Municipal sewer crews and survey contractors need to see the inside of buried pipes without sending a person in. They need a tethered sewer pipe inspection crawler. It drives out from a manhole, shows joints and side inlets all round the pipe, and comes back even if it fails. It works in wet, gritty, greasy pipes and is hosed down afterwards. Crews service it themselves in a van.

It must work with the crew's present reel. This supplies 96 V through 300 m of 7 mm tether with an aramid braid and six cores (1.5 mm² for power, the rest for CAN and video). A laser ring of up to 0.3 kg may be clipped to the camera's face.

This is premium equipment: reliability and repair come before purchase price. The maker is a small equipment firm with its own machining and assembly. Outside suppliers offer sheet metal, casting, moulding, printing, gear cutting, heat treatment and circuit boards.

| Need | Target or limit |
|---|---|
| Round pipe bore | 300 to 800 mm |
| Camera on the pipe's axis | 300 to 500 mm bore |
| View | endless roll; at least 120° to either side |
| Travel speed | at least 15 m/min |
| Continuous pull on the tether | at least 120 N |
| Clearance under the body | at least 25 mm |
| Length at its longest, with tether end | at most 820 mm |
| Mass | at most 30 kg |
| Power at the crawler | 190 W |
| Recovery pull on a stuck crawler | 4.4 kN |
| Dead crawler | can be drawn back by the reel |
| Protection | IP68, 10 m of water, 0 to 45 °C |
| Volume | 150 a year |

# The design

**What the pipe dictates**

The smallest pipe sets the outline and the 500 mm pipe sets the lift. Three loads matter:

- 120 N of steady pull
- 4.4 kN of recovery pull
- a blow on the camera when the crawler drives into something

At 25 kg (estimate) and 0.33 m/s the crawler carries ½ × 25 × 0.33² = 1.4 J. Stopped over 1 mm with a linear rise, that is 2.7 kN.

I choose six 135 mm wheels at 150 mm pitch, steered by skidding. When one wheel drops into a side inlet, two remain on that side. The wheels taper outward to suit the round wall. They sit on removable 20 mm extenders, so the crawler is 260 mm wide with them and 220 mm without.

In a 300 mm pipe on the narrow track, the axis lies about 122 mm above the plane under the wheels. In a 500 mm pipe on the wide track it lies √(250² − 107²) = 226 mm above it. The lens must cover both heights.

**Two motors for six wheels**

| Option | Result |
|---|---|
| A motor on each axle | 42 mm gear motors are 117 mm long before the encoder; half the body is 56 mm |
| Two motors and chains | four spans to tension inside sealed cases |
| Two motors and spur gears | chosen: fixed centres, no adjustment |

One idler between axles would need a 108 mm pitch diameter. Its 111 mm tips would hang 12 mm above the ground. Three idlers of 24 teeth, module 1.5, fill the span exactly: 42 + 3 × 36 = 150 mm. They also keep the wheels turning the same way. The body's underside can then sit at 29 mm.

The motors lie lengthwise, side by side, and each turns a 16:24 bevel pair and an 18:28 spur pair. Each gives 2.7 N m at 110 rpm:

- Wheel torque per side: 2.7 × 2.33 × 0.92 = 5.8 N m
- Pull: 2 × 5.8 / 0.0675 = 172 N
- Speed: 47 rpm, or 20 m/min

At the 11 N m peak a tooth carries 11 / 0.021 = 524 N. An idler pin carries twice that, so it is held at both ends, in the body and in the side cover.

An electromagnetic tooth clutch behind each motor opens when power fails, so the reel can draw the crawler home. It holds 6 N m; the peak asks about 5.1.

**Raising the camera without tilting it**

A single arm would pitch the camera by the full lift angle. A vertical slide for the 104 mm between the two axis heights would stand at least 210 mm high on the 106 mm deck, even with the camera down, and its guides would lie open to grit. A parallelogram with 160 mm links keeps the lens level and folds forward into a trough between the front cheeks. From 5° below level to 72° above, the lens moves from 108 to 274 mm.

Carrier, head, lamps and laser ring weigh about 3.3 kg (estimate). They need 3.3 × 9.81 × 0.16 = 5.2 N m, and arms and links add about 0.6. The lift is rated at 8 N m, through a single-start worm and a 36-tooth bronze wheel. The lead angle is 4.8°, so it locks while friction stays above 0.083. Greased bronze can fall below that; if the lift creeps on test, its motor needs a brake.

A slip clutch protects the teeth when the head meets the crown. Its two greased rings slip at 2 × 0.1 × 4480 N × 0.020 m = 18 N m.

**A head that turns without end**

For endless roll the wires pass through a hollow shaft to an 18-way slip ring at its rear end. The swivel reaches ±135°, then meets a stop pin. Both axes use the same 16 mm motor with 3:1 gearing, rated 0.5 N m. The laser ring clips on 34 mm from the swivel axis; with its centre 20 mm further out it asks 0.3 × 9.81 × 0.054 = 0.16 N m. A 52 mm acetal washer between head flange and carrier takes the 2.7 kN blow past the roll bearings, at about 2 MPa.

Two 190 lm lamps sit on an arch, and a ring of LEDs surrounds the lens.

**Keeping water out and the tether on**

Covers close on round cord in milled grooves. Lip seals run on hardened sleeves, and on the axles both can be changed from outside. Body and head are filled to a slight overpressure, and sensors report a fall. The 4 mm bottom cover spans 88 mm, so 1 bar gives 0.75 × 0.1 × 88² / 4² = 36 MPa. The top cover's 3 mm roof spans 78 mm and gets 51 MPa, but only 1 mm is left under the sonde: that spot must be worked out or thickened.

The aramid is potted in a tapered steel anchor. Pull passes through its flange, a nut, a tilting knuckle, its pin and a clevis into the body. The contacts carry none of it. The joint tilts from flat to upright for the manhole.

**Materials and processes at 150 a year**

Castings would still need milling on every sealing face, and pores could leak. Most pieces are therefore machined from stock.

| Pieces | Material | Process and what it asks |
|---|---|---|
| Body, side and top covers, arms, head shells | 6061-T6 | milled, anodised; pocket corners to suit cutters |
| Lift housing | brass C360 | milled |
| Axles, lift and roll shafts, pivot pins | stainless 303 | turned |
| Axle and idler gears | 16MnCr5 | hobbed, case-hardened, ground |
| Drive and pinion shafts, worm, lift clutch's hub and plate | 42CrMo4 | turned; drive shafts also hobbed |
| Seal sleeves | stainless 420 | turned, hardened, ground |
| Bottom cover, links, grips | stainless 304 | laser-cut flat |
| Clevis, knuckle, anchor | stainless 304 | milled or turned |
| Tyres | natural rubber | moulded and bonded on the hub; swells in grease, so NBR is to be tried |
| Grit shields, thrust washer | acetal | turned; laser-cut |

Motors, bearings, seals, bevel pairs, worm wheel, camera module, GU4 reflector lamps and slip ring are bought.

**Power and leads**

The tether loop is 600 m × 0.0172 / 1.5 = 7 Ω. At 190 W it carries 2.4 A and drops 17 V, which leaves 79 V. A 43 to 160 V converter makes 24 V. Both drives at rated current take 2 × 2.8 × 24 = 134 W.

An 8 mm lead loops from the top cover to the head carrier. With 222 mm of lead between the glands it bends on a radius of 32 mm or more at any lift height, so the cable must be made to flex at four diameters.

**Assembly and service**

1. Idler pins go into the body, then axles, gears and side covers from each side.
2. The lift gearbox stands on the deck, and its worm unit is screwed on from below.
3. The motor unit enters from below, slides 12 mm into bevel mesh and is dowelled.
4. Tether joint and electronics follow, then top and bottom covers.
5. The head is built apart and hung on the arms. The wheels follow, and the tether's end goes on last.

One M8 screw frees each wheel. Two jacking threads lift each side cover off its pins.

**Check against the brief**

| Target | Verdict |
|---|---|
| 300 to 800 mm bore | fits at 300, with lamp edges 105 mm from the axis; lighting at 800 to be tested |
| Lens on axis, 300 to 500 mm | met, up to about 590 mm; narrow track needed at 300 |
| View | met: endless roll, ±135°; a laser ring standing 10 mm or more off the face hits the fork at 120°, so a shorter ring or less swing is to be agreed |
| 15 m/min | met: 20 |
| 120 N pull | drives give 172 N, less drag in idlers and seals; grip needs 120 / 245 = 0.49, which greasy pipe may not give: to be tested, with ballast or other tyres if it slips |
| 25 mm clearance | met: 29 |
| 820 mm length | met: 732 with arms level, lens ahead and tether flat; 738 as the lens swings |
| 30 kg | estimated 25; to be weighed |
| 190 W supply | 134 W for the drives and about 30 W for the rest, at 90% conversion: 182 W; to be measured |
| 4.4 kN recovery | to be pull-tested, above all the tilt pin where it is cut away for the leads |
| Dead crawler drawn back | clutches open; drag to be tested |
| IP68, 10 m, 0 to 45 °C | not shown: about 0.85 bar net on lip seals usually rated to 0.5; pressure-rated seals needed, then to be tested |
| 150 a year | suits machining from stock; shop hours still to be counted |
| Premium cost | not costed |

These weak spots stay open:

- With power off the clutches are open, so on a slope only the tether holds the crawler. The buyer must say whether the reel's brake does.
- At 800 mm bore the lens sits about 110 mm below the axis.
- At peak current the motor bridges run an estimated 85 K above the body, 130 °C on a 45 °C body, so peaks must be short: the controller needs a time limit that allows for the body's own heating.
- The right lamp lead clears its link by only about 5 mm, and needs a clip if it sags.
- A 2.7 kN blow on the lens puts 1.35 kN on each of the two 6800 swivel bearings and, with the arms level, on each of the two 6801 lift bearings. That is above their static ratings, so they may dent: larger bearings or a soft bumper are needed.

design.py (build123d, millimetres) builds the pieces and their assembly, and ends with product, the parts list, where each made piece names the folder of its shop programs. Its other words: bodies: what moves as one, the first standing still; joins: how the copies of a body hold; joints: a tree, each at 0 in the pose drawn; stops: copies that meet at the end of a range; loops: pins that close a linkage; couples: gears, screws, belts and cables; rolls: how it runs on the floor; cables: drawn only; order: each copy with the way it comes from, and how far; show: about six seconds of the product at work; along: threaded on before the wire is fixed; yearly: how many are made in a year; spec: the ratings, loads, sizes and flows of such a product; drives: what moves each axis; tools: tool points with their payload. Part 1 of 4:

FILE: design.py
"""Six-wheel sewer inspection crawler with a parallel lift, a pan-and-rotate camera head and two lamps. It looks toward -x."""
import math

from build123d import *


SIDES = (-1, 1)  # left, right
CUT = Mode.SUBTRACT

# Body
FRONT, REAR, BOTTOM, DECK = -200, 218, 29, 106
CORE_Y, SIDE_Y = 56, 64  # half widths: the body, and over its side covers
PAD_T = 4  # on each side cover, over the drive shaft's bearing
NOSE = (14, 18)  # chamfer of the cheeks
TROUGH_Y, TROUGH_Z, TROUGH_END, TROUGH_R = 42, 50, -94, 10
ARM_RECESS_Z, ARM_RECESS_END = 94, -22
BAY_FRONT, BAY_REAR, BAY_Y, BAY_R = -85, 205, 44, 9  # motor bay
CEILING, LOW_CEILING, CHANNEL_Y, LOW_CEILING_END = 101, 89, 26, -14
FLOOR_T, FLOOR_FRONT = 4, -102  # bottom cover
RIM = BOTTOM + FLOOR_T
LAND = 2.15  # from a pocket's wall to the middle of its cord seal
FLOOR_SCREWS = [(x, s * 50.3) for x in (-75, -15, 45, 105, 160) for s in SIDES] + [(x, s * 24) for x in (-94, 212) for s in SIDES]
SIDE_SCREWS = [(x, 37) for x in (-165, -105, -45, 15, 75, 130)] + [(x, 98) for x in (-165, -100, 22, 78, 132, 184)] + [(-187, 67.5), (210, 42), (210, 78)]
SIDE_DOWELS, DOWEL_DEPTH = [(-187, 44), (198, 90)], 4.5
SIDE_JACKS = [(-185, 84), (210, 60)]  # M5 threads that lift a side cover off its pins
GRIP_X, GRIP_EYE_Z, GRIP_T = -32, 127, 4
GRIP_SCREWS = [(GRIP_X + dx, 98) for dx in (-8, 8)]
DECK_SLOTS = [[(42, 23, 8), (64, 23, 8)], [(183, -18, 6), (183, 22, 6)]]  # cable ways

# Wheels
WHEEL_D, PITCH, WHEEL_IN, WHEEL_OUT = 135, 150, 90, 130
AXLE_Z = WHEEL_D / 2
AXLE_XS = (-PITCH, 0, PITCH)
HUB_D, HUB_BACK_D, RIBS, RIB_GAP, RIB_DEPTH = 66, 92, 30, 5, 4
AXLE_D, AXLE_IN, AXLE_COLLAR, AXLE_END, AXLE_THREAD, BOSS_D, BOSS_END = 15, 46, 53, 103, 16, 42, 88
SLEEVE_D, SLEEVE_IN, AXLE_SEAL_D = 20, 79, 30  # the lip seal runs on a hardened sleeve, and both are changed from outside
EXTENDER_D, EXTENDER_IN, EXTENDER_OUT, STUB, SHIELD_D = 36, 89, 109, 14, 48
WASHER_D, WASHER_T = 24, 6
KEY_YS, KEY_SEAT = (60, 96, 116), 2.5  # middles of the gear's, the extender's and the hub's key

# Gear train
MODULE, AXLE_TEETH, IDLER_TEETH, DRIVE_TEETH, BACKLASH = 1.5, 28, 24, 18, 0.12
GEAR_FLOOR, GEAR_ROOF, GEAR_IN, GEAR_OUT, OUTER_BEARING_Y = 51, 60, 52, 59.5, 68
IDLER_XS = [x + PITCH / 2 + k * MODULE * IDLER_TEETH for x in AXLE_XS[:2] for k in (-1, 0, 1)]
IDLER_PIN_D, IDLER_PIN_L, IDLER_BORE = 7.995, 16, 11.985  # 8 h6 and 12 N6, for an HK0808
IDLER_SEAT, IDLER_COVER_SEAT = ((7.97, 4.5), (7.8, 5.5)), (8.03, 2.8)  # the pin is pressed into the body, over a pilot, and the side cover bears its other end
MOTOR_Y, MOTOR_Z, MOTOR_X = 22.5, 58, 86
DRIVE_X = PITCH + math.sqrt((MODULE * (AXLE_TEETH + DRIVE_TEETH) / 2) ** 2 - (AXLE_Z - MOTOR_Z) ** 2)
BEVEL_TEETH, BEVEL_FACE, BEVEL_HUB_D = (16, 24), 7, 18
PINION_BACK, PINION_PIN, CROWN_BACK, CROWN_PIN = 29, 24.5, 21, 18  # from the apex of the pair
BLOCK_Y, BLOCK_X, CLUTCH_X, CLUTCH_D, CLUTCH_L, PINION_BEARING_X, BLOCK_END = 43.5, 92, 123, 36, 28, 125, 153.5
PINION_BEARING_T, PINION_SPACER_L = 7, 12  # the two bearings stand apart, as the pinion overhangs them
CLUTCH_PCD, CLUTCH_LEAD_Z = 30, 87
PLATE_SCREWS, PLATE_DOWELS = [(-36, 92), (36, 92), (0, 43)], [(-10, 92), (10, 92)]
BLOCK_SCREWS, BLOCK_SCREW_SEAT = [(x, s * 30) for x in (112, 146) for s in SIDES], DECK - 2
BLOCK_DOWELS, BLOCK_DOWEL_L = [(129, s * 30) for s in SIDES], 16  # they set the bevel mesh, and are drawn out by their threads

# Lift
LIFT_X, LIFT_Z, LINK_L, LIFT_ANGLE, LIFT_RANGE = -48, 122, 160, 62, (-5, 72)
LINK_DX, LINK_DZ = 32, 24  # from an arm's pivot to its link's
TOWER_FRONT, TOWER_REAR, TOWER_TOP, TOWER_Y = -92, 0, 162, 30
ARM_Y, ARM_T, ARM_FOOT_R, ARM_TIP_R = 31, 10, 24, 11
LINK_Y, LINK_T, LINK_R, LINK_BOSS_D = 43, 5, 13, 12
PIVOT_D, PIVOT_PILOT, PIVOT_L, PIVOT_HEAD = 8, 2, 6.4, 4.5
BRACE_SCREWS = (69, 85)  # along the arm
WORM_TEETH, WORM_DISTANCE, WORM_WHEEL_D, WORM_WHEEL_T = 36, 36, 58.5, 10
WORM_Z = LIFT_Z - WORM_DISTANCE
WORM_LEAD = round(math.pi * MODULE, 2)
WORM_D, WORM_L, WORM_SET_SCREW = 2 * WORM_DISTANCE - MODULE * WORM_TEETH, 26, 25.5
WORM_FRONT, WORM_REAR, WORM_FLANGE_T, WORM_FLANGE_SCREWS = -84, -14, 5, [(-19, 94), (19, 94)]
WHEEL_ROOM = (-82, -14, 15)  # from, to, half width
TOWER_SCREWS = [(x, s * 20) for x in (-74, -31) for s in SIDES]
TOWER_DOWELS = [(-65, s * 20) for s in SIDES]  # through the deck into the worm carrier; they set the worm's mesh
LIFT_SHAFT_D, LIFT_SQUARE, LIFT_BEARING_Y, ARM_WASHER_T = 12, 9, 16.5, 3
LIFT_SHAFT_END = ARM_Y + ARM_T - ARM_WASHER_T + 0.1  # the washer is drawn onto the shaft's end, and only keeps the pressed arm from creeping off
LIFT_SLEEVE_D, LIFT_SEAL_D, GRIT_WASHER_D, GRIT_WASHER_T = 15, 24, 30, 0.8  # each lip seal runs on a hardened sleeve, and a washer fills the gap before it
READER_SCREWS, READER_LEAD = [(-79, -2), (-79, 4)], (-78, -11)

# Head carrier, measured from the arms' upper pivot, which lies on the head's axis
CARRIER_FRONT, CARRIER_STEP, CARRIER_REAR, CARRIER_BOTTOM, CARRIER_TOP = -58, -14, 52, -26, 47
SHIELD_Y, SHIELD_TOP, SHIELD_T, SHIELD_CHIN = 40, 55, 8, -46
BOARD_ROOM, LEDGE_Z, GEAR_ROOM, GEAR_ROOM_FLOOR = (-42, 44, 20), 27, (-25, 44, 15), -17
LID_T, LID_SCREWS = 4, [(x, s * 26.5) for x in (-43, 2, 46) for s in SIDES]
LID_ROOM, LID_ROOM_DEPTH = (-33, 42, 18), 2  # the head board's mated plugs stand 7.3 high, and their leads bend in the lid
HEAD_VALVE = (15, 12)  # it stands beside the driver's way to the head's screws
HEAD_BEARING_XS = (-48, -35)
THRUST_WASHER_D = 52  # the rotate shaft slides in its bearings, so a knock on the camera passes from its flange through this washer into the carrier's face; it keeps silt from the seal too
HEAD_GLAND_Z, LAMP_GLANDS = 12, [(s * 9.5, 36) for s in SIDES]
BRACKET_X, BRACKET_T, BRACKET_POSTS = -11.5, 3, [(-34, -9), (-34, 9), (16, 10.5)]
FINE_MODULE, FINE_PINION, FINE_IDLER, FINE_WHEEL, FINE_BACKLASH = 0.6, 15, 56, 45, 0.07
ROTATE_MOTOR_Z = FINE_MODULE * (FINE_PINION + FINE_WHEEL) / 2
HEAD_MOTOR_PCD, SLIP_RING_D, HEAD_PLUG_D, HEAD_PLUG_L = 12, 12.5, 10, 12
INDEX, HOME_X, MAGNET = (7.5, 7.5), -11.5, 2  # magnets in the rotate gear and in the swivel's lug give each axis its zero, behind the motor's slip clutch

# Lamps
LAMP_Y, LAMP_Z, ARCH_X, ARCH_T, ARCH_UNDER, ARCH_TOP, ARCH_POST_Y = 76, 29, -27, 14, 57, 73, 35.3
ARCH_POST_L = 15
ARCH_THROAT_Y, ARCH_THROAT_R, ARCH_EDGE_R = 44, 7, 2
TIE_Y, TIE_W, TIE_T, TIE_HEAD = 41, 7.6, 1.6, (7.6, 11.8, 12)
CARRIER_SHOULDER = ARCH_UNDER - ARCH_POST_L
LAMP_D, LAMP_NECK_D, BEZEL_D, BEZEL_BACK, LAMP_FACE, LAMP_FRONT, LAMP_BACK = 42, 36, 48, 19, 29, 36, -26
BEZEL_KNURL = 9  # the bezel's rear band is knurled for the hand
GLASS_T, SQUEEZED = 3, 1.15  # a pane, and a 1.5 mm O-ring beside it
BEZEL_THREAD, LAMP_GLASS_D, LAMP_RING_ROOM, GLASS_PLAY = 44, 41, 39.4, 0.05  # the bezel stops on the body, and the pane floats between two recessed O-rings
LAMP_L, HOLDER_L, LAMP_BORE, LAMP_FLOOR = 32, 10, 35.5, 3  # for a GU4 lamp of 35
LAMP_SEAT = LAMP_FACE + GLASS_PLAY - LAMP_L  # a spring behind the holder presses the lamp on the pane
HOLDER_BORE, HOLDER_STOP, HOLDER_RING_Z, HOLDER_RING = 18, -14, 0.6, (15.1, 18.6, 1.2)  # the holder gives 1; with the bezel off it lifts the lamp's rim clear, and stays behind its snap ring
LAMP_SPRING_SEAT, LAMP_SPRING_D, LAMP_SPRING_WIRE, LAMP_SPRING_COILS = -19, 16, 0.9, 4

# Head, measured from the swivel axis
SWIVEL_X, FORK_R, FORK_BASE, FORK_REAR, FORK_IN, FORK_OUT, FLANGE_D, FLANGE_T = -127, 26, 40, 64, 22.5, 31, 70, 4
CHEEK_T, CHEEK_POCKET, DISC_D, DISC_T = 8, 6, 42, 2
FINE_IDLER_X = FINE_MODULE * (FINE_WHEEL + FINE_IDLER) / 2
SWIVEL_MOTOR_X = FINE_IDLER_X + FINE_MODULE * (FINE_IDLER + FINE_PINION) / 2
SWIVEL_MOTOR_Y, SWIVEL_RANGE, STOP_X, STOP_D, STOP_DEPTH = 26.3, 135, 13, 3, 5.5
CHEEK_SCREWS = [(x, s * z) for x, z in ((-14, 16), (52, 17)) for s in SIDES]
FLANGE_PILOT, FLANGE_RECESS, FLANGE_SCREWS = 50, 2.2, [(s * 15, t * 26.5) for s in SIDES for t in SIDES]
POD_D, POD_Y, POD_SEAM, POD_FACE, FACE_D, FACE_T, WINDOW_D = 62, 22, 12, 30, 42, 4, 21
POD_PILOT, POD_SCREWS, POD_SCREW_SEAT = 37, [(s * 20, t * 14) for s in SIDES for t in SIDES], 17
FACE_PCD, CAMERA_PCD, CAMERA_SEAT = 36, 25, 10
LIGHT_IN, LIGHT_OUT, LIGHT_FLOOR, LIGHT_LEAD = 24, 30, 1.2, (11.8, 11.8)  # the ring of LEDs round the window
TRUNNION_SCREW_Y, TRUNNION_FLAT, HEAD_SOCKET_SCREWS = 19, 3.8, [(0, s * 10) for s in SIDES]
SPOT_FACE_R, SPOT_FACE_X = 3.2, -21  # flats under the pod, open to its sides, on which the holes of the set screws start

# Top cover and what lies under it
TOP_FRONT, TOP_REAR, TOP_Y, TOP_Z, TOP_SLOPE = 2, 216, 53, 148, (188, 122)
TOP_ROOM, TOP_ROOF = (10, 191, 39), 10
PLUG_ROOM, PLUG_ROOF = (50, 184, 39), 3  # over the main board: its mated plugs stand 17.6 high, and their leads bend above them
TOP_SCREWS, TOP_REAR_SCREWS = [(x, s * 47.3) for x in (9, 52, 105, 158) for s in SIDES], [(208, s * 47.3) for s in SIDES]
TOP_SCREW_SEAT, TOP_REAR_SCREW_SEAT = 139.5, 119.5
TOP_GLAND, VALVE, SONDE_X, SONDE_T = (22, 16), (38, -8), 82, 6
SONDE_D, SONDE_BED, SONDE_ROOF = 6, 2, 4.2
SONDE_Z = TOP_Z - SONDE_BED + SONDE_D / 2
SONDE_SCREWS = [(SONDE_X + s * 12, t * 11.2) for s in SIDES for t in SIDES]
CONVERTER, CONVERTER_SCREWS = (45, -18), [(s * 27, t * 13) for s in SIDES for t in SIDES]
BOARD_X, BOARD_SIZE, BOARD_HOLES, BOARD_POST = 127, (96, 74), [(s * 43, t * 32) for s in SIDES for t in SIDES], 5
HEAD_BOARD, BOARD_T = (-40, 34, 18.5), 1.6
MAIN_PLUGS = {"tether": (41, 0), "converter": (-41, -15.5), "head": (-27, -31), "left motor": (-41, 1.5), "right motor": (-41, 20), "left clutch": (-2, 32), "right clutch": (6, 32), "lift motor": (22, 32),
              "lift encoder": (-24, 32.5), "sonde": (14, 32)}
BRIDGE_X, BRIDGE_YS = -28, [MAIN_PLUGS[f"{side} motor"][1] for side in ("left", "right")]  # the drives' bridges on the main board
HEAT_PAD, HEAT_PAD_FITTED, HEAT_BLOCK, HEAT_SCREWS = (14, 10, 1.5), 1.2, (18, 30), [(s * 4.5, 0) for s in SIDES]  # their heat passes through vias, a soft pad and a block into the deck
HEAT_BLOCK_AT, HEAT_BLOCK_T = (BOARD_X + BRIDGE_X, sum(BRIDGE_YS) / 2), BOARD_POST - HEAT_PAD_FITTED
HEAD_PLUGS = {"head": (29.5, 0), "left lamp": (30, -12), "right lamp": (30, 12), "rotate motor": (21, 0), "slip ring": (13, -5.5), "rotate index": (-26.5, 13)}

# Tilting tether connector
TILT_X, TILT_Z, TILT_ANGLE = 245, 88, 10
TILT_STEPS, TILT_WINDOW, TILT_PIN_END = (22, 21, 20), 3.5, 17.5  # the pin is stepped, and ends before the way of the leads, so that no O-ring touches a cross hole
CLEVIS_T, CLEVIS_IN, CLEVIS_OUT, CLEVIS_WIRE_Y, CLEVIS_SET_Y, CLEVIS_PLUG_L = 9, 10.2, 30, 19, -19, 8
KNUCKLE_Y, KNUCKLE_SHOULDER, KNUCKLE_L, KNUCKLE_BUSH_X, LINER_L = CLEVIS_IN - 0.2, 19, 46, 11, 29
NOSE_THREAD, ANCHOR_D, SPIGOT_D, INSERT_D, INSERT_L, TETHER_D, TETHER_GLAND = 27, 20, 18, 13, 8, 7, 16
SPIGOT_ROOT, ANCHOR_FLANGE, CONE_FROM, CONE_TO, NECK_END, POTTING_END, ANCHOR_END, BOOT_END = 34, 49, 40, 64, 71.5, 74, 83, 118  # from the pivot, along the tether
NUT_D, NUT_FLATS, NUT_FROM, NUT_THREAD_L = 33, 30, 33, 8
ANCHOR_KEY_W, ANCHOR_KEY_L, ANCHOR_KEY_Z, ANCHOR_KEY_FLOOR = 4, 10, 40, 7.8  # the key enters its slot 11 before home, the nut's thread 8, the O-ring and the inserts 3
NOTCH_D, NOTCH_DEPTH = 3, 2.1  # a lug on each insert lies in a notch of its shell
CLEVIS_SCREWS = [(s * 37, TILT_Z + t * 10) for s in SIDES for t in SIDES]
TILT_RING_YS = (-6.8, 6.8, 12.5)

# Standard sizes. Screws: pitch, clearance hole, counterbore, cap head, key
METRIC = {2: (0.4, 2.4, 4.3, 3.8, 1.5), 2.5: (0.45, 2.9, 5, 4.5, 2), 3: (0.5, 3.4, 6, 5.5, 2.5), 4: (0.7, 4.5, 7.5, 7, 3), 5: (0.8, 5.5, 9.5, 8.5, 4), 8: (1.25, 8.4, 15, 13, 6)}
BEARINGS = {6202: (15, 35, 11), 6803: (17, 26, 5), 6902: (15, 28, 7), 6801: (12, 21, 5), 6901: (12, 24, 6), 6800: (10, 19, 5), 608: (8, 22, 7), 688: (8, 16, 5)}
CORD_GROOVES = {2: (2.6, 1.5), 1.5: (2, 1.15)}  # cord: width, depth
SUNK, PRESS, BEARING_FIT = 0.1, 0.02, 0.01  # a countersunk head below its face; the interference of a dowel; that of a bearing's ring, or its play where it slides
SMALL_JOURNAL = 8.008  # 8 m5, in a 608 or a 688
EDGE_BREAK = 0.3  # the open edges of body, side covers and bottom cover are broken on the machine, those of the smaller outer pieces by tumbling; neither is drawn
END_PLAY = 0.2  # of a shaft whose two bearings are shut in from both ends
X, Y, Z = Vector(1, 0, 0), Vector(0, 1, 0), Vector(0, 0, 1)


# ---------------------------------------------------------------- Sketches and features

def at(way, x, y, z, across=None):
    """The place at x, y, z whose own z points along way, and its x along across."""
    return Plane((x, y, z), x_dir=across or (Y if abs(way.X) > 0.5 else X), z_dir=way).location


def slant(angle):
    """The direction in the side view, from +x toward +z."""
    return Vector(math.cos(math.radians(angle)), 0, math.sin(math.radians(angle)))


def bolt_circle(pcd, count, start=0):
    return [(pcd / 2 * math.cos(a), pcd / 2 * math.sin(a)) for a in (math.radians(start + 360 * k / count) for k in range(count))]


def outline(corners):
    """A face through corners (x, y) or (x, y, break): a positive break is a chamfer, a negative one a radius."""
    points, edges, ends = [Vector(*c[:2]) for c in corners], [], []
    for k, corner in enumerate(corners):
        here, size = points[k], corner[2] if len(corner) > 2 else 0
        back, on = (points[k - 1] - here).normalized(), (points[(k + 1) % len(points)] - here).normalized()
        half = math.radians(back.get_angle(on)) / 2
        leg = size if size >= 0 else -size / math.tan(half)
        ends.append((here + back * leg, here + on * leg))
        if size > 0:
            edges.append(Edge.make_line(*ends[-1]))
        if size < 0:
            edges.append(Edge.make_three_point_arc(ends[-1][0], here + (back + on).normalized() * -size * (1 / math.sin(half) - 1), ends[-1][1]))
    edges += [Edge.make_line(a[1], b[0]) for a, b in zip(ends, ends[1:] + ends[:1]) if (a[1] - b[0]).length > 1e-6]
    return Face(Wire(edges))


def belt(circles, grow=0):
    """The face inside a belt drawn anticlockwise round circles (x, y, r); it passes outside those with a negative r."""
    circles = [(Vector(x, y), r + grow) for x, y, r in circles]
    way = lambda a: Vector(math.cos(a), math.sin(a))
    normals = [math.atan2((q - p).Y, (q - p).X) - math.acos((r - s) / (q - p).length) for (p, r), (q, s) in zip(circles, circles[1:] + circles[:1])]
    edges = []
    for k, (centre, r) in enumerate(circles):
        a, b, (following, s) = normals[k - 1], normals[k], circles[(k + 1) % len(circles)]
        wrap = (b - a) % math.tau - (math.tau if r < 0 else 0)
        edges.append(Edge.make_three_point_arc(centre + way(a) * r, centre + way(a + wrap / 2) * r, centre + way(b) * r))
        edges.append(Edge.make_line(centre + way(b) * r, following + way(b) * s))
    return Face(Wire(edges))


def corners(x0, x1, half, r):
    """The four circles of a rounded rectangle about the x axis."""
    return [(x0 + r, r - half, r), (x1 - r, r - half, r), (x1 - r, half - r, r), (x0 + r, half - r, r)]


def groove(circles, cord=2):
    """The sketch of a cord seal's groove round a pocket."""
    width = CORD_GROOVES[cord][0]
    return Face(belt(circles, LAND + width / 2).outer_wire(), [belt(circles, LAND - width / 2).outer_wire()])


def section(profile):
    """The half section of a round piece on z, from corners (diameter, z) or (diameter, z, break)."""
    return Plane.XZ * outline([(d / 2, *rest) for d, *rest in profile])


def bore(*steps, lead=0.4):
    """A stepped hole into the face z = 0, from (diameter, depth) pairs, with a lead-in."""
    profile, top = [(0, 0), (steps[0][0] + 2 * lead, 0)] if lead else [(0, 0)], lead
    for d, depth in steps:
        profile, top = profile + [(d, -top), (d, -depth)], depth
    return Solid.revolve(section(profile + [(0, -top)]), 360, Axis.Z)


def drilled(d, depth, pilot=None, run_out=0):
    """A blind hole that ends in the point of its drill; a pilot runs on below a thread or a reamed length."""
    end = [(pilot, -depth), (pilot, -depth - run_out)] if pilot else []
    return Solid.revolve(section([(0, 0), (d, 0), (d, -depth), *end, (0, -depth - run_out - 0.3 * (pilot or d))]), 360, Axis.Z)


def tapped(d, depth):
    pitch = METRIC[d][0]
    return drilled(d, depth, round(d - pitch, 2), 2.5 * pitch)


def reamed(d, depth):
    return drilled(d, depth, round(d - 0.2, 1), 1)


def plain(d, depth):
    return bore((d, depth), lead=0)


def counterbored(d, sink, depth):
    return bore((METRIC[d][2], sink), (METRIC[d][1], depth), lead=0)


def countersunk(d, depth):
    top, hole = 2.24 * d + 2 * SUNK, METRIC[d][1]
    return Solid.revolve(section([(0, 0), (top, 0), (hole, (hole - top) / 2), (hole, -depth), (0, -depth)]), 360, Axis.Z)


def drill(tool, places):
    """Takes the tool's shape out of the part that is being built, at each place."""
    add([place * tool for place in places], mode=CUT)


def flank(module, teeth, backlash):
    """One flank of a 20 degree involute tooth on +x, from root to tip, as (radius, angle)."""
    r = module * teeth / 2
    base, root, tip = r * math.cos(math.radians(20)), r - 1.25 * module, r + module
    involute = lambda at_r: math.tan(math.acos(base / at_r)) - math.acos(base / at_r)
    half = lambda at_r: math.pi / 2 / teeth - backlash / 2 / r + involute(r) - involute(max(at_r, base))
    low = max(base, root)
    return [(at_r, half(at_r)) for at_r in ([root] if root < base else []) + [low, (low + tip) / 2, tip]]


def gear(module, teeth, backlash):
    """The sketch of a gear with a tooth on +x."""
    side, edges, step = flank(module, teeth, backlash), [], math.tau / teeth
    polar = lambda r, a: (r * math.cos(a), r * math.sin(a))
    for k in range(teeth):
        up, down = ([polar(r, k * step + s * a) for r, a in side] for s in SIDES)
        edges += [Edge.make_line(*points[:2]) for points in (up, down) if len(side) > 3]
        edges += [Edge.make_three_point_arc(*points[-3:]) for points in (up, down)]
        edges.append(Edge.make_three_point_arc(up[-1], polar(side[-1][0], k * step), down[-1]))
        edges.append(Edge.make_three_point_arc(down[0], polar(side[0][0], (k + 0.5) * step), polar(side[0][0], (k + 1) * step - side[0][1])))
    return Face(Wire(edges))


def cut_teeth(module, teeth, backlash, z0, z1):
    """Hobs the blank that is being built, between z0 and z1."""
    gaps = Face(Wire.make_circle(module * (teeth + 6) / 2), [gear(module, teeth, backlash).outer_wire()])
    extrude(Plane.XY.offset(z0) * gaps, z1 - z0, dir=Z, mode=CUT)


def tip_d(module, teeth):
    return module * (teeth + 2)


def mesh(phase, toward, teeth, other):
    """The angle of a tooth of the other gear, which lies toward that angle."""
    return toward + 180 + 180 / other - (phase - toward) * teeth / other


def key_seat(width, length, floor, z):
    """The room of a round-ended key on the +x side of a shaft along z."""
    return Solid.extrude(Plane.YZ.offset(floor) * belt([(0, z + s * (length - width) / 2, width / 2) for s in SIDES]), X * 2 * width)


def keyway(width, reach, z0, z1):
    return Solid.make_box(reach, width, z1 - z0, Plane((0, -width / 2, z0)))


def flat(distance, z0, z1):
    """What a flat on the +x side takes off a shaft along z."""
    return Solid.make_box(20, 80, z1 - z0, Plane((distance, -40, z0)))


def side_view(s, y):
    """The plane for a sketch in x and z, at y on that side."""
    return Plane.XZ.offset(-s * y)


# ---------------------------------------------------------------- Chassis

BAY = corners(BAY_FRONT, BAY_REAR, BAY_Y, BAY_R)
AXLE_ROOM, DRIVE_ROOM = tip_d(MODULE, AXLE_TEETH) / 2 + 0.7, tip_d(MODULE, DRIVE_TEETH) / 2 + 1
GEAR_CASE = [(-PITCH, AXLE_Z, AXLE_ROOM), (PITCH, AXLE_Z - AXLE_ROOM - 60, -60), (DRIVE_X, MOTOR_Z, DRIVE_ROOM), (PITCH, AXLE_Z, AXLE_ROOM)]
CHEEK_LINE = [(REAR, DECK), (FRONT + NOSE[0], DECK), (FRONT, DECK - NOSE[1]), (FRONT, BOTTOM, -4)]


def make_body():
    with BuildPart() as body:
        with BuildSketch(Plane.XZ):
            add(outline([*CHEEK_LINE, (FLOOR_FRONT, BOTTOM), (FLOOR_FRONT, RIM), (REAR, RIM)]))
        extrude(amount=CORE_Y, both=True)
        with BuildPart(mode=CUT) as trough:  # the lowered head's carrier nests here
            with Locations((TROUGH_END, 0, TROUGH_Z)):
                Box(REAR, 2 * TROUGH_Y, DECK, align=(Align.MAX, Align.CENTER, Align.MIN))
            fillet(trough.edges().filter_by(lambda e: e.center().X > FRONT - 20 and e.center().Z < DECK + 20), TROUGH_R)
        with BuildSketch(Plane.XY.offset(ARM_RECESS_Z)):
            recess_r = (TROUGH_Y - TOWER_Y - 0.5) / 2
            for s in SIDES:
                add(belt([(x, s * (TROUGH_Y - recess_r), recess_r) for x in (TROUGH_END - 2 * TROUGH_R, ARM_RECESS_END - recess_r)]))
        extrude(amount=DECK, mode=CUT)
        for room, top in ((BAY, LOW_CEILING), (corners(BAY_FRONT, BAY_REAR, CHANNEL_Y, BAY_R), CEILING), (corners(LOW_CEILING_END, BAY_REAR, BAY_Y, BAY_R), CEILING)):
            extrude(Plane.XY.offset(RIM) * belt(room), top - RIM, dir=Z, mode=CUT)
        extrude(Plane.XY.offset(RIM) * groove(BAY), CORD_GROOVES[2][1], dir=Z, mode=CUT)
        for opening in (corners(*WHEEL_ROOM, 6), *DECK_SLOTS):
            extrude(Plane.XY.offset(CEILING) * belt(opening), DECK - CEILING, dir=Z, mode=CUT)
        for s in SIDES:
            extrude(side_view(s, GEAR_FLOOR) * belt(GEAR_CASE), CORE_Y, dir=Y * s, mode=CUT)
            drill(bore((26 + BEARING_FIT, 5 + END_PLAY), (22, 5.7)), [at(Y * s, x, s * GEAR_FLOOR, AXLE_Z) for x in AXLE_XS])  # 6803
            drill(bore((19 + BEARING_FIT, 5), (16, GEAR_FLOOR - BAY_Y + 1)), [at(Y * s, DRIVE_X, s * GEAR_FLOOR, MOTOR_Z)])  # 6800
            drill(bore(*IDLER_SEAT, lead=0.3), [at(Y * s, x, s * GEAR_FLOOR, AXLE_Z) for x in IDLER_XS])
            drill(tapped(4, 7.4), [at(Y * s, x, s * CORE_Y, z) for x, z in SIDE_SCREWS])
            drill(tapped(4, 9.2), [at(Y * s, x, s * CORE_Y, z) for x, z in GRIP_SCREWS])
            drill(reamed(4 - PRESS, 6), [at(Y * s, x, s * CORE_Y, z) for x, z in SIDE_DOWELS])
        drill(tapped(4, 7.2), [at(-Z, x, y, RIM) for x, y in FLOOR_SCREWS])
        drill(tapped(4, 7.7), [Pos(x, y, DECK) for x, y in TOP_SCREWS + TOP_REAR_SCREWS])
        drill(plain(5.5, DECK - CEILING), [Pos(x, y, DECK) for x, y in TOWER_SCREWS])
        drill(plain(4.02, DECK - CEILING), [Pos(x, y, DECK) for x, y in TOWER_DOWELS])
        drill(bore((10.5, DECK - BLOCK_SCREW_SEAT), (5.5, DECK - CEILING), lead=0), [Pos(x, y, DECK) for x, y in BLOCK_SCREWS])
        drill(plain(6.02, DECK - CEILING), [Pos(x, y, DECK) for x, y in BLOCK_DOWELS])
        drill(plain(3, DECK - CEILING), [Pos(BOARD_X + x, y, DECK) for x, y in BOARD_HOLES] + [Pos(*CONVERTER, DECK) * Pos(x, y) for x, y in CONVERTER_SCREWS])
        drill(plain(3, DECK - CEILING), [Pos(*HEAT_BLOCK_AT, DECK) * Pos(x, y) for x, y in HEAT_SCREWS])
        drill(tapped(5, 8.5), [at(X, REAR, y, z) for y, z in CLEVIS_SCREWS])
        drill(plain(6, REAR - BAY_REAR), [at(X, REAR, CLEVIS_WIRE_Y, TILT_Z)])
    return body.part


def make_right_cover():
    with BuildPart() as cover:
        extrude(side_view(1, CORE_Y) * outline([*CHEEK_LINE, (REAR, BOTTOM, -4)]), SIDE_Y - CORE_Y, dir=Y)
        chamfer(cover.faces().sort_by(Axis.Y)[-1].edges(), 1.5)
        extrude(side_view(1, SIDE_Y) * belt([(PITCH, AXLE_Z, BOSS_D / 2 + 1), (DRIVE_X, MOTOR_Z, 13)]), PAD_T, dir=Y)
        with BuildSketch(side_view(1, SIDE_Y)):
            with Locations([(x, AXLE_Z) for x in AXLE_XS]):
                Circle(BOSS_D / 2)
        extrude(amount=BOSS_END - SIDE_Y, dir=Y)
        extrude(side_view(1, CORE_Y) * belt(GEAR_CASE), GEAR_ROOF - CORE_Y, dir=Y, mode=CUT)
        extrude(side_view(1, CORE_Y) * groove(GEAR_CASE), CORD_GROOVES[2][1], dir=Y, mode=CUT)
        drill(bore((35 - BEARING_FIT, SLEEVE_IN - GEAR_ROOF), (27, BOSS_END - GEAR_ROOF)), [at(-Y, x, GEAR_ROOF, AXLE_Z) for x in AXLE_XS])  # 6202
        drill(bore((AXLE_SEAL_D, 7)), [at(Y, x, BOSS_END, AXLE_Z) for x in AXLE_XS])  # lip seal
        drill(bore(IDLER_COVER_SEAT, lead=0.3), [at(-Y, x, GEAR_ROOF, AXLE_Z) for x in IDLER_XS])
        drill(bore((19 + BEARING_FIT, 5 + END_PLAY), (15, 6)), [at(-Y, DRIVE_X, GEAR_ROOF, MOTOR_Z)])  # 6800
        (slot_x, slot_z), (x, z) = SIDE_DOWELS  # the front dowel sets the height only
        extrude(side_view(1, CORE_Y) * belt([(slot_x + s * 0.75, slot_z, 4.02 / 2) for s in SIDES]), DOWEL_DEPTH, dir=Y, mode=CUT)
        drill(reamed(4.02, DOWEL_DEPTH), [at(-Y, x, CORE_Y, z)])
        drill(counterbored(4, 4.2, SIDE_Y - CORE_Y), [at(Y, x, SIDE_Y, z) for x, z in SIDE_SCREWS])
        drill(plain(4.5, SIDE_Y - CORE_Y), [at(Y, x, SIDE_Y, z) for x, z in GRIP_SCREWS])
        drill(plain(5, SIDE_Y - CORE_Y), [at(Y, x, SIDE_Y, z) for x, z in SIDE_JACKS])
    return cover.part


def make_left_cover():
    with BuildPart() as cover:
        add(make_right_cover())
        mirror(about=Plane.XZ, mode=Mode.REPLACE)
    return cover.part


def make_bottom_cover():
    with BuildPart() as cover:
        extrude(belt(corners(FLOOR_FRONT + 0.5, REAR, CORE_Y - 0.2, 2)), FLOOR_T, dir=Z)
        drill(countersunk(4, FLOOR_T), [at(-Z, x, y, 0) for x, y in FLOOR_SCREWS])
    return cover.part


SONDE_ROOM = [(SONDE_X + s * 11, 0, 5.2) for s in SIDES]


def make_top_cover():
    with BuildPart() as cover:
        extrude(Plane.XY.offset(DECK) * belt(corners(TOP_FRONT, TOP_REAR, TOP_Y, 7)), TOP_Z - DECK, dir=Z)
        fillet(cover.faces().sort_by(Axis.Z)[-1].edges(), 3)
        with BuildSketch(Plane.XZ):
            add(outline([(TOP_SLOPE[0], TOP_Z), (TOP_REAR, TOP_SLOPE[1]), (TOP_REAR, TOP_Z)]))
        extrude(amount=TOP_Y + 1, both=True, mode=CUT)
        extrude(Plane.XY.offset(DECK) * belt(corners(*TOP_ROOM, 9)), TOP_Z - TOP_ROOF - DECK, dir=Z, mode=CUT)
        extrude(Plane.XY.offset(DECK) * groove(corners(*TOP_ROOM, 9)), CORD_GROOVES[2][1], dir=Z, mode=CUT)
        with BuildSketch(Plane.XY.offset(TOP_Z - TOP_ROOF)):
            add(belt(corners(*PLUG_ROOM, 9)))
            with Locations(SONDE_SCREWS):
                Circle(7 / 2, mode=CUT)
        extrude(amount=TOP_ROOF - PLUG_ROOF, mode=CUT)
        extrude(Plane.XY.offset(TOP_Z) * belt(SONDE_ROOM), SONDE_BED, dir=-Z, mode=CUT)
        for screws, seat in ((TOP_SCREWS, TOP_SCREW_SEAT), (TOP_REAR_SCREWS, TOP_REAR_SCREW_SEAT)):
            drill(counterbored(4, TOP_Z - seat, TOP_Z - DECK), [Pos(x, y, TOP_Z) for x, y in screws])
        drill(tapped(3, 7), [Pos(x, y, TOP_Z) for x, y in SONDE_SCREWS])
        for d, (x, y) in ((16, TOP_GLAND), (10, VALVE), (4, (SONDE_X + 13, 0))):  # M16 x 1.5, M10 x 1, the sonde's lead
            drill(plain(d, TOP_ROOF), [Pos(x, y, TOP_Z)])
    return cover.part


def make_sonde_cover():
    with BuildPart() as cover:
        extrude(belt([(SONDE_X + s * 12, 0, 16) for s in SIDES]), SONDE_T, dir=Z)
        fillet(cover.faces().sort_by(Axis.Z)[-1].edges(), 1.5)
        extrude(belt(SONDE_ROOM), SONDE_ROOF, dir=Z, mode=CUT)
        extrude(groove(SONDE_ROOM, 1.5), CORD_GROOVES[1.5][1], dir=Z, mode=CUT)
        drill(plain(3.4, SONDE_T), [Pos(x, y, SONDE_T) for x, y in SONDE_SCREWS])
    return cover.part


def make_lowering_grip():
    with BuildPart() as grip:
        with BuildSketch():
            add(belt([(x - GRIP_X, z, 7) for x, z in GRIP_SCREWS] + [(0, GRIP_EYE_Z, 10)]))
            with Locations((0, GRIP_EYE_Z - 2)):
                SlotOverall(16, 12, rotation=90, mode=CUT)  # for the lowering hook
        extrude(amount=GRIP_T)
        drill(countersunk(4, GRIP_T), [Pos(x - GRIP_X, z, GRIP_T) for x, z in GRIP_SCREWS])
    return grip.part


def make_main_board():
    with BuildPart() as board:
        with BuildSketch():
            RectangleRounded(*BOARD_SIZE, 3)
            with Locations(BOARD_HOLES):
                Circle(3.2 / 2, mode=CUT)
        extrude(amount=BOARD_T)
    return board.part


def make_heat_block():
    with BuildPart() as block:
        with BuildSketch():
            RectangleRounded(*HEAT_BLOCK, 1.5)
        extrude(amount=HEAT_BLOCK_T)
        drill(countersunk(3, HEAT_BLOCK_T), [Pos(x, y, HEAT_BLOCK_T) for x, y in HEAT_SCREWS])
    return block.part


# ---------------------------------------------------------------- Wheels and their drive; z is the distance from the middle plane

AXLE_KEY_FLOOR, AXLE_KEYWAY = AXLE_D / 2 - KEY_SEAT, 10.2  # key 5 x 5 to DIN 6885, in a shallow seat
AXLE_JOURNAL, AXLE_STUB, AXLE_BORE = AXLE_D - BEARING_FIT, 17 + BEARING_FIT, AXLE_D + 0.02  # the wheel screw clamps gear, inner ring, sleeve, extender and hub against the collar
AXLE = [(0, AXLE_IN), (AXLE_STUB, AXLE_IN, 0.5), (AXLE_STUB, GEAR_FLOOR), (19.8, GEAR_FLOOR), (19.8, AXLE_COLLAR), (AXLE_JOURNAL, AXLE_COLLAR), (AXLE_JOURNAL, AXLE_END, 0.9), (0, AXLE_END)]
AXLE_GEAR = [(AXLE_BORE, AXLE_COLLAR, 0.4), (21, AXLE_COLLAR), (21, GEAR_IN), (tip_d(MODULE, AXLE_TEETH), GEAR_IN), (tip_d(MODULE, AXLE_TEETH), GEAR_OUT), (26, GEAR_OUT), (26, OUTER_BEARING_Y - 0.5),
             (21, OUTER_BEARING_Y - 0.5), (21, OUTER_BEARING_Y), (AXLE_BORE, OUTER_BEARING_Y, 0.4)]
SLEEVE_RING = 1.4  # length of the O-ring's recess
SEAL_SLEEVE = [(16.6, SLEEVE_IN, 0.2), (SLEEVE_D, SLEEVE_IN, 0.3), (SLEEVE_D, EXTENDER_IN, 0.6), (AXLE_BORE, EXTENDER_IN, 0.3), (AXLE_BORE, SLEEVE_IN + SLEEVE_RING), (16.6, SLEEVE_IN + SLEEVE_RING)]
IDLER = [(IDLER_BORE, GEAR_FLOOR + 0.2, 0.3), (17, GEAR_FLOOR + 0.2), (17, GEAR_FLOOR + 0.6), (tip_d(MODULE, IDLER_TEETH), GEAR_FLOOR + 0.6), (tip_d(MODULE, IDLER_TEETH), GEAR_ROOF - 0.6), (17, GEAR_ROOF - 0.6),
         (17, GEAR_ROOF - 0.2), (IDLER_BORE, GEAR_ROOF - 0.2, 0.3)]
DRIVE_JOURNAL = 10 + BEARING_FIT
DRIVE_SHAFT = [(0, 32), (DRIVE_JOURNAL, 32, 0.5), (DRIVE_JOURNAL, GEAR_FLOOR), (12.8, GEAR_FLOOR), (12.8, GEAR_IN), (tip_d(MODULE, DRIVE_TEETH), GEAR_IN), (tip_d(MODULE, DRIVE_TEETH), GEAR_OUT), (12.8, GEAR_OUT), (12.8, GEAR_ROOF),
               (DRIVE_JOURNAL, GEAR_ROOF), (DRIVE_JOURNAL, GEAR_ROOF + 5, 0.5), (0, GEAR_ROOF + 5)]
SHIELD_SEAT_D, SHIELD_SEAT_Y = 30, EXTENDER_IN + 4  # the seat is knurled
RELIEF_D, RELIEF_FROM, RELIEF_TO = 21.5, AXLE_END - 1.5, AXLE_END + 1.5  # the slotting tool of the extender's keyway runs out into this groove
EXTENDER = [(AXLE_JOURNAL + 0.04, EXTENDER_IN, 0.3), (SHIELD_SEAT_D + 0.08, EXTENDER_IN, 0.5), (SHIELD_SEAT_D + 0.08, SHIELD_SEAT_Y), (EXTENDER_D, SHIELD_SEAT_Y, 0.5), (EXTENDER_D, EXTENDER_OUT, 0.8),
            (AXLE_D - 0.02, EXTENDER_OUT), (AXLE_D - 0.02, EXTENDER_OUT + STUB, 0.8), (8.4, EXTENDER_OUT + STUB), (8.4, RELIEF_TO), (RELIEF_D, RELIEF_TO), (RELIEF_D, RELIEF_FROM), (AXLE_JOURNAL + 0.04, RELIEF_FROM)]
GRIT_SHIELD = [(BOSS_D + 1, BOSS_END - 4), (SHIELD_D, BOSS_END - 4, 0.5), (SHIELD_D, SHIELD_SEAT_Y, 2), (SHIELD_SEAT_D, SHIELD_SEAT_Y, 0.5), (SHIELD_SEAT_D, EXTENDER_IN), (BOSS_D + 1, EXTENDER_IN)]
HUB_RIM = [(HUB_BACK_D, WHEEL_IN), (HUB_BACK_D, WHEEL_IN + 10), (HUB_D, WHEEL_OUT - 4)]  # the face that the tyre is bonded to
HUB = [(SHIELD_D + 2, WHEEL_IN, 1), *HUB_RIM, (HUB_D, WHEEL_OUT, 0.8), (WASHER_D + 0.4, WHEEL_OUT, 0.5), (WASHER_D + 0.4, WHEEL_OUT - WASHER_T), (AXLE_BORE, WHEEL_OUT - WASHER_T), (AXLE_BORE, EXTENDER_OUT, 0.5),
       (SHIELD_D + 2, EXTENDER_OUT)]  # for small pipes the hub goes straight onto the axle, with an M8 x 20
HUB_HOLES = bolt_circle(44, 4, 45)
WHEEL_WASHER = [(8.4, 0), (WASHER_D, 0, 0.4), (WASHER_D, WASHER_T, 0.4), (18.1, WASHER_T), (8.4, WASHER_T - 4.85)]
TREAD_FROM, TREAD_TO, SHOULDER_D = WHEEL_IN + 2, WHEEL_IN + 17, 88
TYRE_SKIN = [(WHEEL_D - 4, WHEEL_IN), (WHEEL_D, TREAD_FROM), (WHEEL_D, TREAD_TO, -12), (SHOULDER_D, WHEEL_OUT - 1, -8), (HUB_D, WHEEL_OUT - 1)]
PINION_SHAFT_REAR, PINION_COLLAR_X = MOTOR_X + 24, PINION_BEARING_X + 2 * PINION_BEARING_T + PINION_SPACER_L  # the pinion shaft's z is the body's x
PINION_JOURNAL, PINION_BEARING_XS = SMALL_JOURNAL, (PINION_BEARING_X, PINION_COLLAR_X - PINION_BEARING_T)
PINION_SPACER = [(8.1, 0), (11, 0), (11, PINION_SPACER_L), (8.1, PINION_SPACER_L)]
PINION_SHAFT = [(0, PINION_SHAFT_REAR), (7.98, PINION_SHAFT_REAR, 0.5), (7.98, PINION_BEARING_X - 0.9), (7.6, PINION_BEARING_X - 0.9), (7.6, PINION_BEARING_X),
                (PINION_JOURNAL, PINION_BEARING_X), (PINION_JOURNAL, PINION_COLLAR_X), (11, PINION_COLLAR_X),
                (11, DRIVE_X - PINION_BACK), (7.99, DRIVE_X - PINION_BACK), (7.99, DRIVE_X - 13.5, 0.5), (0, DRIVE_X - 13.5)]


def turned(profile):
    with BuildPart() as piece:
        revolve(section(profile), Axis.Z)
    return piece.part


def make_axle():
    with BuildPart() as axle:
        revolve(section(AXLE), Axis.Z)
        add([key_seat(5, 10, AXLE_KEY_FLOOR, y) for y in KEY_YS[:2]], mode=CUT)
        drill(tapped(8, AXLE_THREAD), [Pos(0, 0, AXLE_END)])
    return axle.part


def make_axle_gear():
    with BuildPart() as wheel:
        revolve(section(AXLE_GEAR), Axis.Z)
        cut_teeth(MODULE, AXLE_TEETH, BACKLASH, GEAR_IN, GEAR_OUT)
        add(keyway(5.02, AXLE_KEYWAY, GEAR_IN, OUTER_BEARING_Y), mode=CUT)
    return wheel.part


def make_idler():
    with BuildPart() as idler:
        revolve(section(IDLER), Axis.Z)
        cut_teeth(MODULE, IDLER_TEETH, BACKLASH, GEAR_FLOOR, GEAR_ROOF)
    return idler.part


def make_drive_shaft():
    with BuildPart() as shaft:
        revolve(section(DRIVE_SHAFT), Axis.Z)
        cut_teeth(MODULE, DRIVE_TEETH, BACKLASH, GEAR_IN, GEAR_OUT)
        drill(plain(3, 12), [at(X, 6, 0, MOTOR_Y + CROWN_PIN)])
    return shaft.part


def make_pinion_shaft():
    with BuildPart() as shaft:
        revolve(section(PINION_SHAFT), Axis.Z)
        add(flat(3, PINION_SHAFT_REAR, CLUTCH_X - 0.5), mode=CUT)
        drill(plain(3, 10), [at(X, 5, 0, DRIVE_X - PINION_PIN)])
    return shaft.part


def make_pinion_spacer():
    return turned(PINION_SPACER)


def make_extender():
    with BuildPart() as extender:
        revolve(section(EXTENDER), Axis.Z)
        add([keyway(5.02, AXLE_KEYWAY, EXTENDER_IN, AXLE_END), key_seat(5, 10, AXLE_KEY_FLOOR, KEY_YS[2])], mode=CUT)
    return extender.part


def make_seal_sleeve():
    return turned(SEAL_SLEEVE)


def make_grit_shield():
    return turned(GRIT_SHIELD)


def make_hub():
    with BuildPart() as hub:
        revolve(section(HUB), Axis.Z)
        add(keyway(5.02, AXLE_KEYWAY, EXTENDER_OUT, WHEEL_OUT - WASHER_T), mode=CUT)
        drill(drilled(7, 8), [Pos(x, y, WHEEL_OUT) for x, y in HUB_HOLES])
    return hub.part


def make_wheel_washer():
    return turned(WHEEL_WASHER)


def cut_tread():
    """Cuts the grooves between the ribs, across the tread and down the taper, into the tyre that is being built."""
    r = WHEEL_D / 2
    floor = outline([(r - RIB_DEPTH, WHEEL_IN - 1), (r + 2, WHEEL_IN - 1), (r + 2, WHEEL_OUT), (SHOULDER_D / 2, WHEEL_OUT), (r - RIB_DEPTH, TREAD_TO - 1)])
    gap = Solid.extrude(Plane.XZ.offset(RIB_GAP / 2) * floor, Y * RIB_GAP)
    drill(gap, [Rot(0, 0, 360 * (k + 0.5) / RIBS) for k in range(RIBS)])


def make_tyre():
    with BuildPart() as tyre:
        revolve(section(HUB_RIM[::-1] + TYRE_SKIN), Axis.Z)
        cut_tread()
    return tyre.part


DRIVE_WALL = [(-MOTOR_Y, MOTOR_Z, BLOCK_Y - MOTOR_Y), (MOTOR_Y, MOTOR_Z, BLOCK_Y - MOTOR_Y), (BLOCK_Y - 3, CEILING - 3, 3), (3 - BLOCK_Y, CEILING - 3, 3)]
DRIVE_MOTOR_HOLES, CLUTCH_HOLES = bolt_circle(32, 4, 45), bolt_circle(CLUTCH_PCD, 2, 90)


def make_motor_plate():
    with BuildPart() as plate:
        extrude(Plane.YZ.offset(MOTOR_X) * belt(DRIVE_WALL), BLOCK_X - MOTOR_X, dir=X)
        for s in SIDES:
            drill(bore((25.1, 2.7), (12, 6)), [at(-X, MOTOR_X, s * MOTOR_Y, MOTOR_Z)])  # the gearhead's centring boss
            drill(countersunk(4, 6), [at(X, BLOCK_X, s * MOTOR_Y + y, MOTOR_Z + z) for y, z in DRIVE_MOTOR_HOLES])
            drill(plain(6, 6), [at(X, BLOCK_X, s * MOTOR_Y, CLUTCH_LEAD_Z)])
        drill(plain(4.5, 6), [at(X, BLOCK_X, y, z) for y, z in PLATE_SCREWS])
        drill(plain(4.02, 6), [at(X, BLOCK_X, y, z) for y, z in PLATE_DOWELS])
    return plate.part


def make_pinion_block():
    with BuildPart() as block:
        extrude(Plane.YZ.offset(BLOCK_X) * belt(DRIVE_WALL), BLOCK_END - BLOCK_X, dir=X)
        for s in SIDES:
            y = s * MOTOR_Y
            drill(bore((CLUTCH_D + 0.4, CLUTCH_X - BLOCK_X), lead=0), [at(-X, BLOCK_X, y, MOTOR_Z)])
            extrude(Plane.YZ.offset(BLOCK_X) * belt([(y, MOTOR_Z, 3.5), (y, CLUTCH_LEAD_Z, 3.5)]), 12, dir=X, mode=CUT)  # way of the clutch's lead
            drill(bore((22 + BEARING_FIT, BLOCK_END - PINION_BEARING_X + END_PLAY / 2), (19, BLOCK_END - CLUTCH_X)), [at(X, BLOCK_END, y, MOTOR_Z)])  # two 608
            drill(plain(23, 1.1), [at(-X, PINION_COLLAR_X, y, MOTOR_Z)])  # DIN 472 groove
            drill(plain(3.4, BLOCK_END - CLUTCH_X), [at(X, BLOCK_END, y + dy, MOTOR_Z + dz) for dy, dz in CLUTCH_HOLES])
        drill(tapped(4, 7.5), [at(-X, BLOCK_X, y, z) for y, z in PLATE_SCREWS])
        drill(reamed(4 - PRESS, 6), [at(-X, BLOCK_X, y, z) for y, z in PLATE_DOWELS])
        drill(tapped(5, 12.5), [Pos(x, y, CEILING) for x, y in BLOCK_SCREWS])
        drill(reamed(6 - PRESS, BLOCK_DOWEL_L - DECK + CEILING), [Pos(x, y, CEILING) for x, y in BLOCK_DOWELS])
    return block.part


# ---------------------------------------------------------------- Lift

TOWER_SEAL = corners(TOWER_FRONT + 6, TOWER_REAR - 8, TOWER_Y - 6, 4)

WORM_SCREW_SEAT, WORM_KEEL, LIFT_MOTOR_HOLES = 87, 14, bolt_circle(22, 4, 45)
WORM_WALL_HALF = [(WORM_KEEL, WORM_Z - WORM_KEEL, 8), (WORM_KEEL, WORM_SCREW_SEAT), (25, WORM_SCREW_SEAT), (25, CEILING)]
WORM_WALL = [(-y, *rest) for y, *rest in WORM_WALL_HALF[::-1]] + WORM_WALL_HALF
WORM_TIP, WORM_END = WORM_D + 2 * MODULE, WORM_REAR - LIFT_X
WORM = [(0, -26), (SMALL_JOURNAL, -26, 0.4), (SMALL_JOURNAL, -21), (10.4, -21), (10.4, -WORM_L / 2), (WORM_TIP, -WORM_L / 2, 1.5), (WORM_TIP, WORM_L / 2, 1.5), (13.8, WORM_L / 2), (13.8, WORM_END - 6),
        (12 + BEARING_FIT, WORM_END - 6), (12 + BEARING_FIT, WORM_END, 0.4), (0, WORM_END)]
CLUTCH_FACE, CLUTCH_PLATE_T, CLUTCH_FLATS = 3, 2, 17  # the plate lies in the wheel, and turns with the hub by two flats
FRICTION_IN, FRICTION_OUT, FRICTION_RELIEF = 35, 46, 0.3  # the wheel is pinched at its rim only: 4480 N on two greased rings at a radius of 20 hold 18 N m at a friction of 0.1, and 14.5 at 0.08
WORM_WHEEL = [(20.04, FRICTION_RELIEF - WORM_WHEEL_T / 2, 0.4), (FRICTION_IN, FRICTION_RELIEF - WORM_WHEEL_T / 2), (FRICTION_IN, -WORM_WHEEL_T / 2), (WORM_WHEEL_D, -WORM_WHEEL_T / 2), (WORM_WHEEL_D, WORM_WHEEL_T / 2),
              (FRICTION_OUT + 1, WORM_WHEEL_T / 2, 0.4), (FRICTION_OUT + 1, CLUTCH_FACE), (FRICTION_IN, CLUTCH_FACE), (FRICTION_IN, CLUTCH_FACE - FRICTION_RELIEF), (20.04, CLUTCH_FACE - FRICTION_RELIEF)]
LIFT_JOURNAL, LIFT_LAND = LIFT_SHAFT_D + BEARING_FIT, LIFT_SHAFT_D - 0.04  # the bearings pass freely over the sleeves' seats
CLUTCH_HUB_Y, CLUTCH_THREAD_END = LIFT_BEARING_Y - 2, 5.5  # thread M20 x 1
CLUTCH_HUB = [(12.04, -CLUTCH_HUB_Y, 0.4), (20, -CLUTCH_HUB_Y, 0.4), (20, -8), (FRICTION_OUT, -8, 0.4), (FRICTION_OUT, -WORM_WHEEL_T / 2, 0.3), (20, -WORM_WHEEL_T / 2), (20, CLUTCH_HUB_Y, 0.6), (12.04, CLUTCH_HUB_Y, 0.4)]
CLUTCH_PLATE = [(CLUTCH_FLATS - 0.5, 0), (FRICTION_OUT, 0, 0.3), (FRICTION_OUT, CLUTCH_PLATE_T, 0.3), (CLUTCH_FLATS - 0.5, CLUTCH_PLATE_T)]
CLUTCH_PLATE_BORE, CLUTCH_PLATE_FLATS = 20.2, CLUTCH_FLATS + 0.1
LIFT_SPACER = [(12.1, 0), (14.8, 0), (14.8, LIFT_BEARING_Y - CLUTCH_HUB_Y), (12.1, LIFT_BEARING_Y - CLUTCH_HUB_Y)]
LIFT_SLEEVE_IN, LIFT_SLEEVE_OUT, LIFT_SLEEVE_BORE = LIFT_BEARING_Y + 5, ARM_Y - 0.1, LIFT_LAND - PRESS  # the sleeve is pressed on with sealant, up to its bearing
LIFT_SLEEVE = [(LIFT_SLEEVE_BORE, LIFT_SLEEVE_IN, 0.3), (LIFT_SLEEVE_D, LIFT_SLEEVE_IN, 0.4), (LIFT_SLEEVE_D, LIFT_SLEEVE_OUT, 0.4), (LIFT_SLEEVE_BORE, LIFT_SLEEVE_OUT, 0.3)]
LIFT_SHAFT_HALF = [(LIFT_JOURNAL, LIFT_SLEEVE_IN), (LIFT_LAND, LIFT_SLEEVE_IN), (LIFT_LAND, LIFT_SHAFT_END, 0.6), (0, LIFT_SHAFT_END)]
LIFT_SHAFT = [(d, -z, *rest) for d, z, *rest in LIFT_SHAFT_HALF[::-1]] + LIFT_SHAFT_HALF
ARM_WASHER = [(5.5, 0), (20, 0, 0.3), (20, ARM_WASHER_T + 0.2, 0.4), (11.4, ARM_WASHER_T + 0.2), (5.5, ARM_WASHER_T - 2.75)]
PIVOT_TOP = PIVOT_L + PIVOT_HEAD
PIVOT_PIN = [(5.3, -PIVOT_PILOT), (PIVOT_D - 0.03, -PIVOT_PILOT, 0.3), (PIVOT_D - 0.03, PIVOT_L), (14, PIVOT_L), (14, PIVOT_TOP, 0.6), (11.4, PIVOT_TOP), (5.3, PIVOT_TOP - 3.05)]


def pivot_seats(places):
    """The pilot and the M5 thread of a pivot pin, in the part that is being built."""
    drill(bore((PIVOT_D, PIVOT_PILOT), lead=0.3), places)
    drill(Pos(0, 0, -PIVOT_PILOT) * tapped(5, 8.5), places)


def make_lift_housing():
    with BuildPart() as housing:
        with BuildSketch(Plane.XZ):
            add(outline([(TOWER_FRONT, DECK), (TOWER_REAR, DECK), (TOWER_REAR, TOWER_TOP, -12), (TOWER_FRONT, TOWER_TOP, -28)]))
        extrude(amount=TOWER_Y, both=True)
        chamfer([e for f in housing.faces().filter_by(Plane.XZ) for e in f.edges()], 1.5)
        with BuildSketch(Plane.XZ):
            with Locations((LIFT_X + LINK_DX, LIFT_Z + LINK_DZ)):
                Circle(LINK_BOSS_D / 2)
        extrude(amount=LINK_Y - 1, both=True)
        x0, x1, half = WHEEL_ROOM
        for room, top in ((corners(x0, x1, half, 6), LIFT_Z + 10), (corners(x0 + 4, x1 - 4, half, 6), LIFT_Z + 30)):
            extrude(Plane.XY.offset(DECK) * belt(room), top - DECK, dir=Z, mode=CUT)
        extrude(Plane.XY.offset(DECK) * groove(TOWER_SEAL), CORD_GROOVES[2][1], dir=Z, mode=CUT)
        drill(bore((LIFT_SEAL_D, 7), (21 + BEARING_FIT, TOWER_Y - LIFT_BEARING_Y + END_PLAY / 2), (18, TOWER_Y)), [at(Y * s, LIFT_X, s * TOWER_Y, LIFT_Z) for s in SIDES])  # lip seal, 6801
        pivot_seats([at(Y * s, LIFT_X + LINK_DX, s * (LINK_Y - 1), LIFT_Z + LINK_DZ) for s in SIDES])
        drill(tapped(5, 12.5), [at(-Z, x, y, DECK) for x, y in TOWER_SCREWS])
        drill(reamed(4 - PRESS, 6), [at(-Z, x, y, DECK) for x, y in TOWER_DOWELS])
    return housing.part


def make_worm_carrier():
    with BuildPart() as carrier:
        extrude(Plane.YZ.offset(WORM_FRONT) * outline(WORM_WALL), WORM_REAR - WORM_FRONT, dir=X)
        fillet([e for e in carrier.edges().filter_by(Axis.Z).group_by(Axis.X)[0] if abs(e.center().Y) > WORM_KEEL + 1], 8)
        extrude(Plane.XY.offset(CEILING) * belt(corners(LIFT_X - 21, LIFT_X + 21, 11.5, 5.2)), CEILING - WORM_Z + 20, dir=-Z, mode=CUT)
        drill(bore((24 + BEARING_FIT, WORM_END - 18)), [at(X, WORM_REAR, 0, WORM_Z)])  # 6901
        drill(bore((16 + BEARING_FIT, 7 + END_PLAY / 2), (12, 22), lead=0), [at(X, LIFT_X - 19, 0, WORM_Z)])  # 688
        drill(plain(5.5, CEILING - WORM_SCREW_SEAT), [Pos(x, y, CEILING) for x, y in TOWER_SCREWS])
        drill(reamed(4.02, 6), [Pos(x, y, CEILING) for x, y in TOWER_DOWELS])
        drill(tapped(4, 7.5), [at(X, WORM_REAR, y, z) for y, z in WORM_FLANGE_SCREWS])
        drill(tapped(2, 4), [Pos(x, y, CEILING) for x, y in READER_SCREWS])
        drill(plain(3, 30), [Pos(*READER_LEAD, CEILING)])
        drill(plain(4, 8), [at(-Z, LIFT_X + WORM_SET_SCREW, 0, WORM_Z - 15)])  # for the key of the worm's set screw
    return carrier.part


def make_lift_motor_flange():
    with BuildPart() as flange:
        extrude(Plane.YZ.offset(WORM_REAR) * outline(WORM_WALL), WORM_FLANGE_T, dir=X)
        fillet([e for e in flange.edges().filter_by(Axis.X) if e.center().Z > WORM_Z], 3.2)
        drill(plain(16.3, WORM_FLANGE_T), [at(-X, WORM_REAR, 0, WORM_Z)])
        drill(countersunk(3, WORM_FLANGE_T), [at(-X, WORM_REAR, y, WORM_Z + z) for y, z in LIFT_MOTOR_HOLES[:2]])
        drill(plain(4.5, WORM_FLANGE_T), [at(-X, WORM_REAR, y, z) for y, z in WORM_FLANGE_SCREWS])
    return flange.part


def make_worm():
    root, tip, half, slope = WORM_D / 2 - 1.25 * MODULE, WORM_TIP / 2 + 0.2, WORM_LEAD / 4 + 0.05, math.tan(math.radians(20))
    gap = Plane.XZ * outline([(r, s * (half + (r - WORM_D / 2) * slope)) for r, s in ((root, -1), (tip, -1), (tip, 1), (root, 1))])
    turn = Solid.sweep(gap, Wire([Edge.make_helix(WORM_LEAD, WORM_LEAD, WORM_D / 2)]), is_frenet=True)
    with BuildPart() as worm:
        revolve(section(WORM), Axis.Z)
        for k in range(-4, 4):
            add(Pos(0, 0, k * WORM_LEAD) * turn, mode=CUT)
        drill(reamed(6.02, 11.5), [Pos(0, 0, WORM_END)])
        drill(plain(3, 7), [at(-X, -7.5, 0, WORM_SET_SCREW)])
    return worm.part
